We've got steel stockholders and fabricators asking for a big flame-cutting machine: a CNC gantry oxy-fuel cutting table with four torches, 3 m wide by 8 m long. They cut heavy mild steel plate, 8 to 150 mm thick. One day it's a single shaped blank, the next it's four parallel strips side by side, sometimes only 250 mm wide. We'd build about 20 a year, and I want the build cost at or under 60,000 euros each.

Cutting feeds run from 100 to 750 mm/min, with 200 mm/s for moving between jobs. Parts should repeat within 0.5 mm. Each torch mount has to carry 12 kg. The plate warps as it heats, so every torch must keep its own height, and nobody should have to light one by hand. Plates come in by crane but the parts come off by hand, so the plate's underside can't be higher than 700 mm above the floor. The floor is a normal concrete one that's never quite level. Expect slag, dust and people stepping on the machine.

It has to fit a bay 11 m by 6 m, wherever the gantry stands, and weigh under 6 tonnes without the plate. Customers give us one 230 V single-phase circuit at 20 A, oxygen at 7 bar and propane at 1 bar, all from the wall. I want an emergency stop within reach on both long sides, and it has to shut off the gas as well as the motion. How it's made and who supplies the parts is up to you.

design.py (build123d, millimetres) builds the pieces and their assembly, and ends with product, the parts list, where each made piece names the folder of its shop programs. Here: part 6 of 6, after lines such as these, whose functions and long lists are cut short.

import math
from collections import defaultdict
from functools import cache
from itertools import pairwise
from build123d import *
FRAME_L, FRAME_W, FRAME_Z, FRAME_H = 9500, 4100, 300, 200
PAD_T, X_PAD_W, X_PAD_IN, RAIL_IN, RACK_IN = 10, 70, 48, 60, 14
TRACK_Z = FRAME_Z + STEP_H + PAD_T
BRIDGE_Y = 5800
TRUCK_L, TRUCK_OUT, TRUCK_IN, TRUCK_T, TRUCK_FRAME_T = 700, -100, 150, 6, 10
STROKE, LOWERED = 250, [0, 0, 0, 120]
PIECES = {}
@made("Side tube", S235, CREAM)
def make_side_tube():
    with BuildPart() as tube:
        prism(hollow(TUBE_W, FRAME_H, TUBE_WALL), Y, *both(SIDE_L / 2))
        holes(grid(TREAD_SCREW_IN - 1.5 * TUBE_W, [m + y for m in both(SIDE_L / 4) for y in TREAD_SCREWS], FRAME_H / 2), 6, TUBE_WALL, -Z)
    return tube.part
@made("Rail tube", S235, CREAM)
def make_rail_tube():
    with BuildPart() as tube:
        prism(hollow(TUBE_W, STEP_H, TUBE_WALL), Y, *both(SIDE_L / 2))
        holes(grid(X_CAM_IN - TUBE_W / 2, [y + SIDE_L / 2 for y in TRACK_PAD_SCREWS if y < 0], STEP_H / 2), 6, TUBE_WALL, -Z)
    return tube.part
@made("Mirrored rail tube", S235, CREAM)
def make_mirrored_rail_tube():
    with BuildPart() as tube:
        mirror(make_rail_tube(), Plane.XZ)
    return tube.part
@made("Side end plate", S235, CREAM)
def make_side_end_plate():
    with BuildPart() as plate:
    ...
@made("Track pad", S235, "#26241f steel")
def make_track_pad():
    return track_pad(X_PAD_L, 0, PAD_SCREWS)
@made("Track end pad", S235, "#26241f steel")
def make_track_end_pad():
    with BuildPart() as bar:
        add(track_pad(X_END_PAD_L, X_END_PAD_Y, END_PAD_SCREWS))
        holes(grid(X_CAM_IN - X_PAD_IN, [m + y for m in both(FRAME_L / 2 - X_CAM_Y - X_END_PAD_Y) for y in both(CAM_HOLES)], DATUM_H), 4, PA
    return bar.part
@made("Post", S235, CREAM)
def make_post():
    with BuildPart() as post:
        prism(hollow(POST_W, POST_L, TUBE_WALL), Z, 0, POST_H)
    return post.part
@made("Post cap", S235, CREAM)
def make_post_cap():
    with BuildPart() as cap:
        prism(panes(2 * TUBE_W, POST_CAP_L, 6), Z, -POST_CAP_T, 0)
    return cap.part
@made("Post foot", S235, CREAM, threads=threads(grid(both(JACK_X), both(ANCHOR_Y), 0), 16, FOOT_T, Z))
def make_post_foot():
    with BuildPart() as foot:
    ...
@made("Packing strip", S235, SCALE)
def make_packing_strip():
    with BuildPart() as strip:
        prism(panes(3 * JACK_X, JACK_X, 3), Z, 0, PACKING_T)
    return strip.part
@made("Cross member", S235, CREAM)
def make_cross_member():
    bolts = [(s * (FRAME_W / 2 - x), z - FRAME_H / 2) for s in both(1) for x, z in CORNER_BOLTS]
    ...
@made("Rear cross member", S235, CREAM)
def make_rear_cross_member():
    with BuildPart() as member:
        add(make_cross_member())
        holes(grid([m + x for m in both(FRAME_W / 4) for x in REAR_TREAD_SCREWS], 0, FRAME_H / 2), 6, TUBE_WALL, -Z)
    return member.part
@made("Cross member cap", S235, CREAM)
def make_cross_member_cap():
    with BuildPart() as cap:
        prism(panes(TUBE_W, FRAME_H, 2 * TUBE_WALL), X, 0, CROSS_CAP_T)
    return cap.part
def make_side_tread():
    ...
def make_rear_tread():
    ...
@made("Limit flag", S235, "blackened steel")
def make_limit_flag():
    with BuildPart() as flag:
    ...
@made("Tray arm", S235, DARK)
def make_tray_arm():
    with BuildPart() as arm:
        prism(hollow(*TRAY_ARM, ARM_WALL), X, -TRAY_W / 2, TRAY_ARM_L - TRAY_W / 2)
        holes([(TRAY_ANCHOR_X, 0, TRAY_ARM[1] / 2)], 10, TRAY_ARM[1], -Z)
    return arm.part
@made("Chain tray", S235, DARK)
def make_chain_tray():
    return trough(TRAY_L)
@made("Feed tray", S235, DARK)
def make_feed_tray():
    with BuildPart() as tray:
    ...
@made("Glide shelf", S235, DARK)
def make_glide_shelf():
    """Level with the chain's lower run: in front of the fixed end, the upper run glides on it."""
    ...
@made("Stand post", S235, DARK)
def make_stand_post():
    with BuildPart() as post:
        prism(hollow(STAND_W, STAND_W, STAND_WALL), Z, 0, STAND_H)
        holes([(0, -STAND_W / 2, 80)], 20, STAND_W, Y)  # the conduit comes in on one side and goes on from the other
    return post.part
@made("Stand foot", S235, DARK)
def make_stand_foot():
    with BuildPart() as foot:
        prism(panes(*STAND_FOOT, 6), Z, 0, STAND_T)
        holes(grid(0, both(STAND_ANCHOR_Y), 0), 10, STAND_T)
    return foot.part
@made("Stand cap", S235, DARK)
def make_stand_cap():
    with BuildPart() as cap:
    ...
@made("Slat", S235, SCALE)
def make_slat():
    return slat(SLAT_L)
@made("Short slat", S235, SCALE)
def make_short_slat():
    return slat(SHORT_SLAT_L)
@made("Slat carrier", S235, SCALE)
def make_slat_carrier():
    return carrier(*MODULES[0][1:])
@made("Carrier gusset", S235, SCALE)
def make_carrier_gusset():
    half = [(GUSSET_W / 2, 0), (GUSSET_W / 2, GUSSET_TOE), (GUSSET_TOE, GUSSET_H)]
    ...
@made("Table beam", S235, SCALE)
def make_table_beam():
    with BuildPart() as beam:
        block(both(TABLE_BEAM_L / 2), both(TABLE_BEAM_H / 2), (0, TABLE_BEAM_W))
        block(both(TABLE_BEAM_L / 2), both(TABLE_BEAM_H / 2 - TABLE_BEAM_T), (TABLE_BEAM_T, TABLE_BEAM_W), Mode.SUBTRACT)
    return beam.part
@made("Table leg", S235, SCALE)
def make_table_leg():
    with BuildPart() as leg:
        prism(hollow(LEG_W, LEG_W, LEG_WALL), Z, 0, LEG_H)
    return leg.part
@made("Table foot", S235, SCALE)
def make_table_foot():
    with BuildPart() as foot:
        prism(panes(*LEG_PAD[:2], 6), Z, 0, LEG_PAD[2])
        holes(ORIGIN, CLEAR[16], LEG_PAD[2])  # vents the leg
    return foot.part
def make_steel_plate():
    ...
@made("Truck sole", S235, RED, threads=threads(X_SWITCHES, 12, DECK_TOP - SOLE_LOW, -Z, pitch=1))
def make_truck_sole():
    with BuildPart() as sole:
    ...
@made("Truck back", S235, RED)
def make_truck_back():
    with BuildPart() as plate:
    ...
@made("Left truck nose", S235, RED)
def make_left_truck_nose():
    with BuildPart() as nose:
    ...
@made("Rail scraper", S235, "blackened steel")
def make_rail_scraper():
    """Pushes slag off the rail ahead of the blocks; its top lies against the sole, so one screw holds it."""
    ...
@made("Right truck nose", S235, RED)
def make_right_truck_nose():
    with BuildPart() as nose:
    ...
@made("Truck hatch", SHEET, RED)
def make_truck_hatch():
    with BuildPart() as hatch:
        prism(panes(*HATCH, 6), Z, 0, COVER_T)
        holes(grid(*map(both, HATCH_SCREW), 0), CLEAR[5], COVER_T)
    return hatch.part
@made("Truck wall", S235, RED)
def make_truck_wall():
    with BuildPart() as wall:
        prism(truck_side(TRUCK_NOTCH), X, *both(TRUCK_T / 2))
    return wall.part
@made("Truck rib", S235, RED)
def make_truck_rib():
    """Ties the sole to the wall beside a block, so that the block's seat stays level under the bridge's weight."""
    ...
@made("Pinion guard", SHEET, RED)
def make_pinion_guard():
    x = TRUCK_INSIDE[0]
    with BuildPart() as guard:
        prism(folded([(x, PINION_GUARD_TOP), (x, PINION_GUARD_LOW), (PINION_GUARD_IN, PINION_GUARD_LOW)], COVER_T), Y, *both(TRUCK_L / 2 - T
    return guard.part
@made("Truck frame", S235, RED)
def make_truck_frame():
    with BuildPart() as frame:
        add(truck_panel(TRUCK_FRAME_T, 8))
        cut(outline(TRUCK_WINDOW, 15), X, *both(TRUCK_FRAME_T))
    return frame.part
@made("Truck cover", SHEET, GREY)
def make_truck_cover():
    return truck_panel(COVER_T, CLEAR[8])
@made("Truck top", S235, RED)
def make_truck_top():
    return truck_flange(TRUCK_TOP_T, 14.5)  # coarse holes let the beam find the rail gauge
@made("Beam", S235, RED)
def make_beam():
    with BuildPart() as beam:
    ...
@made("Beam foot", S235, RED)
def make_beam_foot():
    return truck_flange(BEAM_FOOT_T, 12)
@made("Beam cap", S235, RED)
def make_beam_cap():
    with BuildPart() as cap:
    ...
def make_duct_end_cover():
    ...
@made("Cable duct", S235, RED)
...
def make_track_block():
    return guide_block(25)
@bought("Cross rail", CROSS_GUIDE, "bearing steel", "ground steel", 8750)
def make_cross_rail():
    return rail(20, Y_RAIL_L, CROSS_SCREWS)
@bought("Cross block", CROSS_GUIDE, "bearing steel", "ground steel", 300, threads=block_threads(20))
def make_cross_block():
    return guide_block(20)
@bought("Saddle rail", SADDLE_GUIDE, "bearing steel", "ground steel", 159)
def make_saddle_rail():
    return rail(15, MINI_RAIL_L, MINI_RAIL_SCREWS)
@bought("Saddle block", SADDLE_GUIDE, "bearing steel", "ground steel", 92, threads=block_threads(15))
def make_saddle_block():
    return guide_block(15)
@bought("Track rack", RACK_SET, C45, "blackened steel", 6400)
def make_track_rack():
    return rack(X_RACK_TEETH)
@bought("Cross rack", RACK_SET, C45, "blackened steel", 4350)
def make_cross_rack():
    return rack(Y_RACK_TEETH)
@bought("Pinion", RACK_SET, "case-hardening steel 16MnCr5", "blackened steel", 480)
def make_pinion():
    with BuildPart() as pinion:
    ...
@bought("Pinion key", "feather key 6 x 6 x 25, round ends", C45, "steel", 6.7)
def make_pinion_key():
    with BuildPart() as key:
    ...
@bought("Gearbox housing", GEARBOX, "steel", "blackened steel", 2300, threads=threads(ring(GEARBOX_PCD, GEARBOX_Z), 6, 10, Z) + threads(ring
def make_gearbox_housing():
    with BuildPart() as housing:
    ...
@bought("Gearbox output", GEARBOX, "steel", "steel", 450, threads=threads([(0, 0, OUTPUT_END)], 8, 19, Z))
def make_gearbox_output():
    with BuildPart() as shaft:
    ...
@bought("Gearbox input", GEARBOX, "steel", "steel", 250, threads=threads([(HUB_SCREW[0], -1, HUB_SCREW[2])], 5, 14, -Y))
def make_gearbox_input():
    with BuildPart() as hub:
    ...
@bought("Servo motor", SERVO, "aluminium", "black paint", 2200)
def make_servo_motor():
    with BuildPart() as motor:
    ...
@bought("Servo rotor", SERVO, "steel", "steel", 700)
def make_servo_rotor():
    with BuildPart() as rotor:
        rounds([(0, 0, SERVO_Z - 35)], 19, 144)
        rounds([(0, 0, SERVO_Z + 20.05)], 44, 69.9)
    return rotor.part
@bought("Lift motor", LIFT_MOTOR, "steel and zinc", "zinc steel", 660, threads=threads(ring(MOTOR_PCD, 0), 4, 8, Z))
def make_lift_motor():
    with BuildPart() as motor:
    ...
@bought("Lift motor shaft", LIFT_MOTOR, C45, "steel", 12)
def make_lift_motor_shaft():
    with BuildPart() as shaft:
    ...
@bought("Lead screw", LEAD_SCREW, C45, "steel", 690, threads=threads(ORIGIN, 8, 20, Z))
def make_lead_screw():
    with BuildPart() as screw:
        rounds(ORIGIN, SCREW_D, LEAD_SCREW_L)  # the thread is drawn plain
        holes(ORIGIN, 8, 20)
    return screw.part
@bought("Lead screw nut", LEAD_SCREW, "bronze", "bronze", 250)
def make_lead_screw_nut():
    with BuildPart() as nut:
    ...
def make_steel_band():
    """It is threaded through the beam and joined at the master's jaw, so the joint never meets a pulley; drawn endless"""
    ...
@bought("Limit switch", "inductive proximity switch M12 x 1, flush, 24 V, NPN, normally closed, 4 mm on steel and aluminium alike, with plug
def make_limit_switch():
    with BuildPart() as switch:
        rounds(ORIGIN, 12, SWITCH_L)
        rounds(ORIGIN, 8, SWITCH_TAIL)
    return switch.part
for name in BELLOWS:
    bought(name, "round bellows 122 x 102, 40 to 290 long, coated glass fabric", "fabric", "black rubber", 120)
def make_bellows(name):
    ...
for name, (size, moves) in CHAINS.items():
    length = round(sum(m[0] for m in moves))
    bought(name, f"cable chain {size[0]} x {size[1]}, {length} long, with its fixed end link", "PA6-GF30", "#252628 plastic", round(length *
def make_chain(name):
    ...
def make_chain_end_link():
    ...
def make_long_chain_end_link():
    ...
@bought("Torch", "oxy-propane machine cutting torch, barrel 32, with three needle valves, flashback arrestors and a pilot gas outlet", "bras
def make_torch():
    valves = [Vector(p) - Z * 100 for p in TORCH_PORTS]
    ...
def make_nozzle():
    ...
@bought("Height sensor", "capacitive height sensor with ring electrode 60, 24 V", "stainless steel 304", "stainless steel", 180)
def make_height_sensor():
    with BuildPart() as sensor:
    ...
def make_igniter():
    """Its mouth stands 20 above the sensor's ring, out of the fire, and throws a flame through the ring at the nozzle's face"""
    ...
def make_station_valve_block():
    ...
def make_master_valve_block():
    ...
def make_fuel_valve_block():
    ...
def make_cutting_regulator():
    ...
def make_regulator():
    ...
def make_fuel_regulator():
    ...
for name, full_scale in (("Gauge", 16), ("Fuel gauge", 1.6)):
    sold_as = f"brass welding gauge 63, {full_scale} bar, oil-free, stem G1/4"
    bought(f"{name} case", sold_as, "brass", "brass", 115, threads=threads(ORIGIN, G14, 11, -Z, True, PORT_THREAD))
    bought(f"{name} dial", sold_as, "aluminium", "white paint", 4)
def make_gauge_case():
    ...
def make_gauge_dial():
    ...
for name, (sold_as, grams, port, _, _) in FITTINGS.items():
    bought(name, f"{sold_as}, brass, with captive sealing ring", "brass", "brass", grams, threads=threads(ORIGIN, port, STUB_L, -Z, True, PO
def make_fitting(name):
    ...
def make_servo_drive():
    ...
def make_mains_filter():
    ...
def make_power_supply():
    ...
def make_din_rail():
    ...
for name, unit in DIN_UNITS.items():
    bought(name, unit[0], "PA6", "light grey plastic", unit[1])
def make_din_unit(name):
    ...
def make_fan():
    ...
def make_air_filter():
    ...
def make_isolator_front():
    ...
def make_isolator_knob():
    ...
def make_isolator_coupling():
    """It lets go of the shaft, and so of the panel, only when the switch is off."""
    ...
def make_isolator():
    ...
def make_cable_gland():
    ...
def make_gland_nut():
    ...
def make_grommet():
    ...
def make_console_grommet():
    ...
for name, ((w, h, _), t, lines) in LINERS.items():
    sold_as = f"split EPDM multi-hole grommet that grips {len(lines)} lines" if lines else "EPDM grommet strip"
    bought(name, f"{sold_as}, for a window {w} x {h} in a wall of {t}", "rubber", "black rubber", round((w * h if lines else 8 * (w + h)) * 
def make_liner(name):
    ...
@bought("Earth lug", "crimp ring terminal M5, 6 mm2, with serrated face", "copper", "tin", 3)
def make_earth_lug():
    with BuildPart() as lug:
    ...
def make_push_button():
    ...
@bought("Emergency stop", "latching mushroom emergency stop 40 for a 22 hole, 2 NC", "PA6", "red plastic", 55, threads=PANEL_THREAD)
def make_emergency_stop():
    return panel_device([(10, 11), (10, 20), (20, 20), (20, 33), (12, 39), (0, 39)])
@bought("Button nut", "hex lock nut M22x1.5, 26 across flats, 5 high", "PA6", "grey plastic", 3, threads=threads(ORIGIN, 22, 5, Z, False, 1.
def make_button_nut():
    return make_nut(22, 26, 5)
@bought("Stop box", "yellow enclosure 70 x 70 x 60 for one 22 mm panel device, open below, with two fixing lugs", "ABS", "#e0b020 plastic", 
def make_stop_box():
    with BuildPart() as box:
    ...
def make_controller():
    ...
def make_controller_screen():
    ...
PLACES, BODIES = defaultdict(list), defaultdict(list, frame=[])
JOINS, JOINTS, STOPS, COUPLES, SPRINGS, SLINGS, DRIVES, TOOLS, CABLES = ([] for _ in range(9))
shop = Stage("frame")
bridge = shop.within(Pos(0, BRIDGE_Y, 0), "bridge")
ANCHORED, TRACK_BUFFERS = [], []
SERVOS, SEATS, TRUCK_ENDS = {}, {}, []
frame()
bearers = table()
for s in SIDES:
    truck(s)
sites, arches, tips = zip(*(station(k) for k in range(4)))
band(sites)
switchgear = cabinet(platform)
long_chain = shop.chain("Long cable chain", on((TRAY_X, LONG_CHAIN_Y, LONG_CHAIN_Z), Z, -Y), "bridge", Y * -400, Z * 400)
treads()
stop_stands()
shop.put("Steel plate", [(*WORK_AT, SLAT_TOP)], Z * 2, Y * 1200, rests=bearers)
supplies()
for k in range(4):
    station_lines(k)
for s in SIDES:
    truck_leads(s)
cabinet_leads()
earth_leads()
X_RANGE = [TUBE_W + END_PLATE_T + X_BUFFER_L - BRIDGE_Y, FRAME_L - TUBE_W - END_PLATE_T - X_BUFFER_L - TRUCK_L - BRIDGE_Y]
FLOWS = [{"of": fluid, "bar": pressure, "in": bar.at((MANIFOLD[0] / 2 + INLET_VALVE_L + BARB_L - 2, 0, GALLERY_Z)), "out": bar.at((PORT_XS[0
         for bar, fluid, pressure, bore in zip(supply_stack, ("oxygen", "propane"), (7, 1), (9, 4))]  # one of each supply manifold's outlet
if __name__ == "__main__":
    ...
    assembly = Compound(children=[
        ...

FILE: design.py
        *[place * make_igniter() for place in PLACES["Igniter"]],  # Igniter
        *[place * make_nozzle() for place in PLACES["Nozzle"]],  # Nozzle
        *[place * make_station_valve_block() for place in PLACES["Station valve block"]],  # Station valve block
        *[place * make_station_back() for place in PLACES["Station back"]],  # Station back
        *[place * make_liner("Station liner") for place in PLACES["Station liner"]],  # Station liner
        *[place * make_short_chain_bracket() for place in PLACES["Short chain bracket"]],  # Short chain bracket
        *[place * make_station_hood() for place in PLACES["Station hood"]],  # Station hood
        *[place * make_lifter_cover() for place in PLACES["Lifter cover"]],  # Lifter cover
        *[place * make_station_side() for place in PLACES["Station side"]],  # Station side
        *[place * make_station_hood_side() for place in PLACES["Station hood side"]],  # Station hood side
        *[place * make_chain("Hose arch") for place in PLACES["Hose arch"]],  # Hose arch
        *[place * make_long_chain_bracket() for place in PLACES["Long chain bracket"]],  # Long chain bracket
        *[place * make_master_clamp_jaw() for place in PLACES["Master clamp jaw"]],  # Master clamp jaw
        *[place * make_bellows("Working lower bellows") for place in PLACES["Working lower bellows"]],  # Working lower bellows
        *[place * make_bellows("Working upper bellows") for place in PLACES["Working upper bellows"]],  # Working upper bellows
        *[place * make_steel_band() for place in PLACES["Steel band"]],  # Steel band
        *[place * make_pulley_guard() for place in PLACES["Pulley guard"]],  # Pulley guard
        *[place * make_duct_end_cover() for place in PLACES["Duct end cover"]],  # Duct end cover
        *[place * make_outrigger_plate() for place in PLACES["Outrigger plate"]],  # Outrigger plate
        *[place * make_outrigger_arm() for place in PLACES["Outrigger arm"]],  # Outrigger arm
        *[place * make_platform() for place in PLACES["Platform"]],  # Platform
        *[place * make_chain_hanger() for place in PLACES["Chain hanger"]],  # Chain hanger
        *[place * make_gas_cabinet_shell() for place in PLACES["Gas cabinet shell"]],  # Gas cabinet shell
        *[place * make_gas_cabinet_back() for place in PLACES["Gas cabinet back"]],  # Gas cabinet back
        *[place * make_gas_cabinet_roof() for place in PLACES["Gas cabinet roof"]],  # Gas cabinet roof
        *[place * make_gas_cabinet_floor() for place in PLACES["Gas cabinet floor"]],  # Gas cabinet floor
        *[place * make_grommet() for place in PLACES["Grommet"]],  # Grommet
        *[place * make_console_grommet() for place in PLACES["Console grommet"]],  # Console grommet
        *[place * make_liner("Hose exit liner") for place in PLACES["Hose exit liner"]],  # Hose exit liner
        *[place * make_manifold() for place in PLACES["Manifold"]],  # Manifold
        *[place * make_fitting("Oxygen inlet valve") for place in PLACES["Oxygen inlet valve"]],  # Oxygen inlet valve
        *[place * make_fitting("Feed hose tail") for place in PLACES["Feed hose tail"]],  # Feed hose tail
        *[place * make_fitting("Hose tail") for place in PLACES["Hose tail"]],  # Hose tail
        *[place * make_fuel_manifold() for place in PLACES["Fuel manifold"]],  # Fuel manifold
        *[place * make_fitting("Fuel arrestor") for place in PLACES["Fuel arrestor"]],  # Fuel arrestor
        *[place * make_fitting("Fuel hose tail") for place in PLACES["Fuel hose tail"]],  # Fuel hose tail
        *[place * make_fitting("Port plug") for place in PLACES["Port plug"]],  # Port plug
        *[place * make_fitting("Cutting hose tail") for place in PLACES["Cutting hose tail"]],  # Cutting hose tail
        *[place * make_liner("Feed liner") for place in PLACES["Feed liner"]],  # Feed liner
        *[place * make_gas_hood() for place in PLACES["Gas hood"]],  # Gas hood
        *[place * make_gas_hood_end() for place in PLACES["Gas hood end"]],  # Gas hood end
        *[place * make_cutting_regulator() for place in PLACES["Cutting regulator"]],  # Cutting regulator
        *[place * make_regulator() for place in PLACES["Regulator"]],  # Regulator
        *[place * make_fuel_regulator() for place in PLACES["Fuel regulator"]],  # Fuel regulator
        *[place * make_gauge_case() for place in PLACES["Gauge case"]],  # Gauge case
        *[place * make_gauge_dial() for place in PLACES["Gauge dial"]],  # Gauge dial
        *[place * make_gauge_case() for place in PLACES["Fuel gauge case"]],  # Fuel gauge case
        *[place * make_gauge_dial() for place in PLACES["Fuel gauge dial"]],  # Fuel gauge dial
        *[place * make_master_valve_block() for place in PLACES["Master valve block"]],  # Master valve block
        *[place * make_fuel_valve_block() for place in PLACES["Fuel valve block"]],  # Fuel valve block
        *[place * make_console_back() for place in PLACES["Console back"]],  # Console back
        *[place * make_console_desk() for place in PLACES["Console desk"]],  # Console desk
        *[place * make_console_visor() for place in PLACES["Console visor"]],  # Console visor
        *[place * make_console_side() for place in PLACES["Console side"]],  # Console side
        *[place * make_key_panel() for place in PLACES["Key panel"]],  # Key panel
        *[place * make_push_button() for place in PLACES["Push button"]],  # Push button
        *[place * make_controller() for place in PLACES["Controller"]],  # Controller
        *[place * make_controller_screen() for place in PLACES["Controller screen"]],  # Controller screen
        *[place * make_gas_cabinet_lid() for place in PLACES["Gas cabinet lid"]],  # Gas cabinet lid
        *[place * make_cabinet_shell() for place in PLACES["Cabinet shell"]],  # Cabinet shell
        *[place * make_cabinet_floor() for place in PLACES["Cabinet floor"]],  # Cabinet floor
        *[place * make_cabinet_roof() for place in PLACES["Cabinet roof"]],  # Cabinet roof
        *[place * make_vent_wall() for place in PLACES["Vent wall"]],  # Vent wall
        *[place * make_vent_lid() for place in PLACES["Vent lid"]],  # Vent lid
        *[place * make_liner("Cable entry") for place in PLACES["Cable entry"]],  # Cable entry
        *[place * make_cable_gland() for place in PLACES["Cable gland"]],  # Cable gland
        *[place * make_gland_nut() for place in PLACES["Gland nut"]],  # Gland nut
        *[place * make_air_filter() for place in PLACES["Air filter"]],  # Air filter
        *[place * make_fan() for place in PLACES["Fan"]],  # Fan
        *[place * make_mounting_plate() for place in PLACES["Mounting plate"]],  # Mounting plate
        *[place * make_servo_drive() for place in PLACES["Servo drive"]],  # Servo drive
        *[place * make_mains_filter() for place in PLACES["Mains filter"]],  # Mains filter
        *[place * make_isolator() for place in PLACES["Isolator"]],  # Isolator
        *[place * make_power_supply() for place in PLACES["Power supply"]],  # Power supply
        *[place * make_valve_board() for place in PLACES["Valve board"]],  # Valve board
        *[place * make_din_rail() for place in PLACES["DIN rail"]],  # DIN rail
        *[place * make_din_unit("Breaker") for place in PLACES["Breaker"]],  # Breaker
        *[place * make_din_unit("Contactor") for place in PLACES["Contactor"]],  # Contactor
        *[place * make_din_unit("Safety relay") for place in PLACES["Safety relay"]],  # Safety relay
        *[place * make_din_unit("DC contactor") for place in PLACES["DC contactor"]],  # DC contactor
        *[place * make_din_unit("Bus module") for place in PLACES["Bus module"]],  # Bus module
        *[place * make_din_unit("Terminal row") for place in PLACES["Terminal row"]],  # Terminal row
        *[place * make_cabinet_panel() for place in PLACES["Cabinet panel"]],  # Cabinet panel
        *[place * make_isolator_coupling() for place in PLACES["Isolator coupling"]],  # Isolator coupling
        *[place * make_isolator_front() for place in PLACES["Isolator front"]],  # Isolator front
        *[place * make_isolator_knob() for place in PLACES["Isolator knob"]],  # Isolator knob
        *[place * make_chain("First cable chain") for place in PLACES["First cable chain"]],  # First cable chain
        *[place * make_chain_end_link() for place in PLACES["Chain end link"]],  # Chain end link
        *[place * make_chain("Fourth cable chain") for place in PLACES["Fourth cable chain"]],  # Fourth cable chain
        *[place * make_chain("Second cable chain") for place in PLACES["Second cable chain"]],  # Second cable chain
        *[place * make_chain("Third cable chain") for place in PLACES["Third cable chain"]],  # Third cable chain
        *[place * make_chain("Long cable chain") for place in PLACES["Long cable chain"]],  # Long cable chain
        *[place * make_long_chain_end_link() for place in PLACES["Long chain end link"]],  # Long chain end link
        *[place * make_side_tread() for place in PLACES["Side tread"]],  # Side tread
        *[place * make_rear_tread() for place in PLACES["Rear tread"]],  # Rear tread
        *[place * make_steel_plate() for place in PLACES["Steel plate"]],  # Steel plate
        *[place * make_screw("Button screw", 4, 10) for place in PLACES["Button screw M4x10 with thread lock"]],  # Button screw M4x10 with thread lock
        *[place * make_screw("Button screw", 4, 16) for place in PLACES["Button screw M4x16 with thread lock"]],  # Button screw M4x16 with thread lock
        *[place * make_screw("Button screw", 4, 8) for place in PLACES["Button screw M4x8 with thread lock"]],  # Button screw M4x8 with thread lock
        *[place * make_screw("Button screw", 5, 10) for place in PLACES["Button screw M5x10 with thread lock"]],  # Button screw M5x10 with thread lock
        *[place * make_screw("Button screw", 5, 12) for place in PLACES["Button screw M5x12 with thread lock"]],  # Button screw M5x12 with thread lock
        *[place * make_screw("Button screw", 5, 8) for place in PLACES["Button screw M5x8 with thread lock"]],  # Button screw M5x8 with thread lock
        *[place * make_screw("Button screw", 6, 10) for place in PLACES["Button screw M6x10 with thread lock"]],  # Button screw M6x10 with thread lock
        *[place * make_screw("Button screw", 8, 12) for place in PLACES["Button screw M8x12 with thread lock"]],  # Button screw M8x12 with thread lock
        *[place * make_screw("Button screw", 8, 16) for place in PLACES["Button screw M8x16 with thread lock"]],  # Button screw M8x16 with thread lock
        *[place * make_screw("Button screw", 8, 20) for place in PLACES["Button screw M8x20 with thread lock"]],  # Button screw M8x20 with thread lock
        *[place * make_screw("Cap screw", 12, 25) for place in PLACES["Cap screw M12x25"]],  # Cap screw M12x25
        *[place * make_screw("Cap screw", 12, 30) for place in PLACES["Cap screw M12x30"]],  # Cap screw M12x30
        *[place * make_screw("Cap screw", 3, 12) for place in PLACES["Cap screw M3x12"]],  # Cap screw M3x12
        *[place * make_screw("Cap screw", 3, 6) for place in PLACES["Cap screw M3x6"]],  # Cap screw M3x6
        *[place * make_screw("Cap screw", 4, 30) for place in PLACES["Cap screw M4x30"]],  # Cap screw M4x30
        *[place * make_screw("Cap screw", 4, 60) for place in PLACES["Cap screw M4x60"]],  # Cap screw M4x60
        *[place * make_screw("Cap screw", 5, 100) for place in PLACES["Cap screw M5x100"]],  # Cap screw M5x100
        *[place * make_screw("Cap screw", 5, 16) for place in PLACES["Cap screw M5x16"]],  # Cap screw M5x16
        *[place * make_screw("Cap screw", 5, 20) for place in PLACES["Cap screw M5x20"]],  # Cap screw M5x20
        *[place * make_screw("Cap screw", 5, 35) for place in PLACES["Cap screw M5x35"]],  # Cap screw M5x35
        *[place * make_screw("Cap screw", 5, 40) for place in PLACES["Cap screw M5x40"]],  # Cap screw M5x40
        *[place * make_screw("Cap screw", 5, 45) for place in PLACES["Cap screw M5x45"]],  # Cap screw M5x45
        *[place * make_screw("Cap screw", 5, 60) for place in PLACES["Cap screw M5x60"]],  # Cap screw M5x60
        *[place * make_screw("Cap screw", 5, 70) for place in PLACES["Cap screw M5x70"]],  # Cap screw M5x70
        *[place * make_screw("Cap screw", 6, 12) for place in PLACES["Cap screw M6x12"]],  # Cap screw M6x12
        *[place * make_screw("Cap screw", 6, 16) for place in PLACES["Cap screw M6x16"]],  # Cap screw M6x16
        *[place * make_screw("Cap screw", 6, 20) for place in PLACES["Cap screw M6x20"]],  # Cap screw M6x20
        *[place * make_screw("Cap screw", 6, 25) for place in PLACES["Cap screw M6x25"]],  # Cap screw M6x25
        *[place * make_screw("Cap screw", 6, 30) for place in PLACES["Cap screw M6x30"]],  # Cap screw M6x30
        *[place * make_screw("Cap screw", 6, 45) for place in PLACES["Cap screw M6x45"]],  # Cap screw M6x45
        *[place * make_screw("Cap screw", 8, 100) for place in PLACES["Cap screw M8x100"]],  # Cap screw M8x100
        *[place * make_screw("Cap screw", 8, 25) for place in PLACES["Cap screw M8x25"]],  # Cap screw M8x25
        *[place * make_screw("Cap screw", 8, 30) for place in PLACES["Cap screw M8x30"]],  # Cap screw M8x30
        *[place * make_screw("Cap screw", 8, 35) for place in PLACES["Cap screw M8x35"]],  # Cap screw M8x35
        *[place * make_clinch_nut(4) for place in PLACES["Clinch nut M4"]],  # Clinch nut M4
        *[place * make_clinch_nut(5) for place in PLACES["Clinch nut M5"]],  # Clinch nut M5
        *[place * make_screw("Earth stud", 5, 12) for place in PLACES["Earth stud M5x12"]],  # Earth stud M5x12
        *[place * make_screw("Hex bolt", 16, 50) for place in PLACES["Hex bolt M16x50"]],  # Hex bolt M16x50
        *[place * make_nut(16) for place in PLACES["Nut M16"]],  # Nut M16
        *[place * make_nut(4) for place in PLACES["Nut M4"]],  # Nut M4
        *[place * make_nut(5) for place in PLACES["Nut M5"]],  # Nut M5
        *[place * make_nut(8) for place in PLACES["Nut M8"]],  # Nut M8
        *[place * make_screw("Panel stud", 5, 12) for place in PLACES["Panel stud M5x12"]],  # Panel stud M5x12
        *[place * make_screw("Set screw", 4, 6) for place in PLACES["Set screw M4x6 with thread lock"]],  # Set screw M4x6 with thread lock
        *[place * make_screw("Set screw", 6, 10) for place in PLACES["Set screw M6x10 with thread lock"]],  # Set screw M6x10 with thread lock
        *[place * make_screw("Set screw", 6, 16) for place in PLACES["Set screw M6x16 with thread lock"]],  # Set screw M6x16 with thread lock
        *[place * make_screw("Stud", 16, 70) for place in PLACES["Stud M16x70"]],  # Stud M16x70
        *[place * make_screw("Stud", 8, 135) for place in PLACES["Stud M8x135"]],  # Stud M8x135
        *[place * make_screw("Stud", 8, 25) for place in PLACES["Stud M8x25"]],  # Stud M8x25
        *[place * make_screw("Stud", 8, 55) for place in PLACES["Stud M8x55"]],  # Stud M8x55
        *[place * make_screw("Sunk screw", 4, 16) for place in PLACES["Sunk screw M4x16 with thread lock"]],  # Sunk screw M4x16 with thread lock
        *[place * make_screw("Sunk screw", 4, 40) for place in PLACES["Sunk screw M4x40 with thread lock"]],  # Sunk screw M4x40 with thread lock
    ])

    product = {
        "name": "Four-torch CNC oxy-fuel gantry cutting table, 3 x 8 m",
        "yearly": 20,
        "pieces": PIECES,
        "bodies": BODIES,
        "joins": JOINS,  # all welds are MAG fillets, stitched along pads and sheet, and dressed flush under covers
        "joints": [{"name": "X", "type": "slide", "on": "frame", "moves": "bridge", "at": [RAIL_IN - FRAME_W / 2, BRIDGE_Y + TRUCK_L / 2, TRACK_Z], "axis": [0, 1, 0], "range": X_RANGE}, *JOINTS],
        "stops": [*({"joint": "X", "at": at, "between": [end, stop]} for at, end, stop in zip(X_RANGE, TRUCK_ENDS, TRACK_BUFFERS)), *STOPS],
        "couples": COUPLES,
        "springs": SPRINGS,
        "slings": SLINGS,  # the fabric bellows
        "carries": [{"on": ["Slat-1"], "newtons": 3500}, {"on": ["Side tread-1"], "newtons": 1000}],  # a slat's share of 150 mm plate; a person
        "drives": DRIVES,
        "tools": TOOLS,
        # 230 V 20 A: mains cord 4 x 4 mm2, one core spare, with two screened pairs for the fixed stops, in the long chain > gland > isolator > breaker > filter; its earth core has a stud of its own on the
        #   mounting plate, from which leads go to shell and panel; a braid joins roof and beam, and the frame has a lead to the shop's earth.
        #   Filter > contactor > three servo drives; filter > power supply.
        # Servo drives 1, 2 (X, in step) and 3 (Y), 5 A, 15 A peak: a motor lead 4 x 1.5 mm2 and a screened encoder lead each,
        #   through the duct to the trucks and through the fourth chain to the master station. No axis needs a brake.
        # 24 V 40 A: power supply > fused terminals > controller 1.7 A, bus module 0.5 A, safety relay with its three coils 0.8 A, fan 0.2 A;
        #   and through two DC contactors in series > fused terminals > valve boards (2 A, the master valves) and four lifter boards (4.4 A, 7.2 A peak each): 34 A at most.
        # Each station: one screened control cable 2 x 1.5 + 12 x 0.5 mm2 in its chain to its lifter board, whose PWM bridge drives the lift motor (2.8 A, limited
        #   to 5.6 A). The bus module closes the loop over the motor's encoder and the height sensor; each end switch blocks its direction on the board.
        # Two valve boards, 22 channels: six master valves and, for each torch, heating oxygen, cutting oxygen, propane and pilot burner, each by itself.
        # X switches: terminals > bus module. Y switches: lifter boards > bus module; the controller heeds the master's and those of the clamped slaves.
        # Buttons: controller; one cable takes its supply and the bus. Twelve emergency stops, at the console, on the parking side and on ten floor stands, two channels in series >
        #   safety relay > the drives' torque-off and the coils of the three contactors, whose mirror contacts lie in its reset loop. All valves shut without current.
        # Gas: oxygen at 7 bar > non-return valve, propane at 1 bar > arrestor; > supply manifolds > six regulators > master valves > three manifolds > station valves > torches.
        #   Cutting oxygen, 16 m3/h a torch, has 10 bore or more while it is shared and 6.5 after that: over 5 bar are left with four torches cutting.
        #   Hoses and cables are tied to the end links of their chains.
        "cables": CABLES,  # hose clips, cable ties and plugs are left out, and so are the stop stands' leads, which are laid in conduit on site
        "order": shop.steps,  # nuts and studs are pressed into their sheets before welding and coating, the studs from the far face
        "show": [
            {"move": {"X": 450}, "seconds": 0.6, "steady": True},
            {"move": {"Y": -700}, "seconds": 0.9, "steady": True},
            {"move": {"X": 0}, "seconds": 0.6, "steady": True},
            {"move": {"Y": 0}, "seconds": 0.9, "steady": True},
            {"move": {"Z4": LOWERED[3]}, "seconds": 0.5},
            {"move": {"X": 2300, "Y": -1600}, "seconds": 1.6},
            {"move": {"Z1": -230, "Z2": -230, "Z3": -230, "Z4": LOWERED[3] - 230}, "seconds": 0.9},
        ],
        "stands": False,
        "mounted": ANCHORED,
        "tolerances": {"together": [["Carriage plate", "Lifter base"], ["Carriage plate", "Lifter head"]]},  # the dowel holes are finish-reamed through both, with the rods in their bushes
        "spec": {"grams": 5810000, "volts": 230, "watts": 3500, "flows": FLOWS},  # the mass is an estimate, without the plate on the table
    }
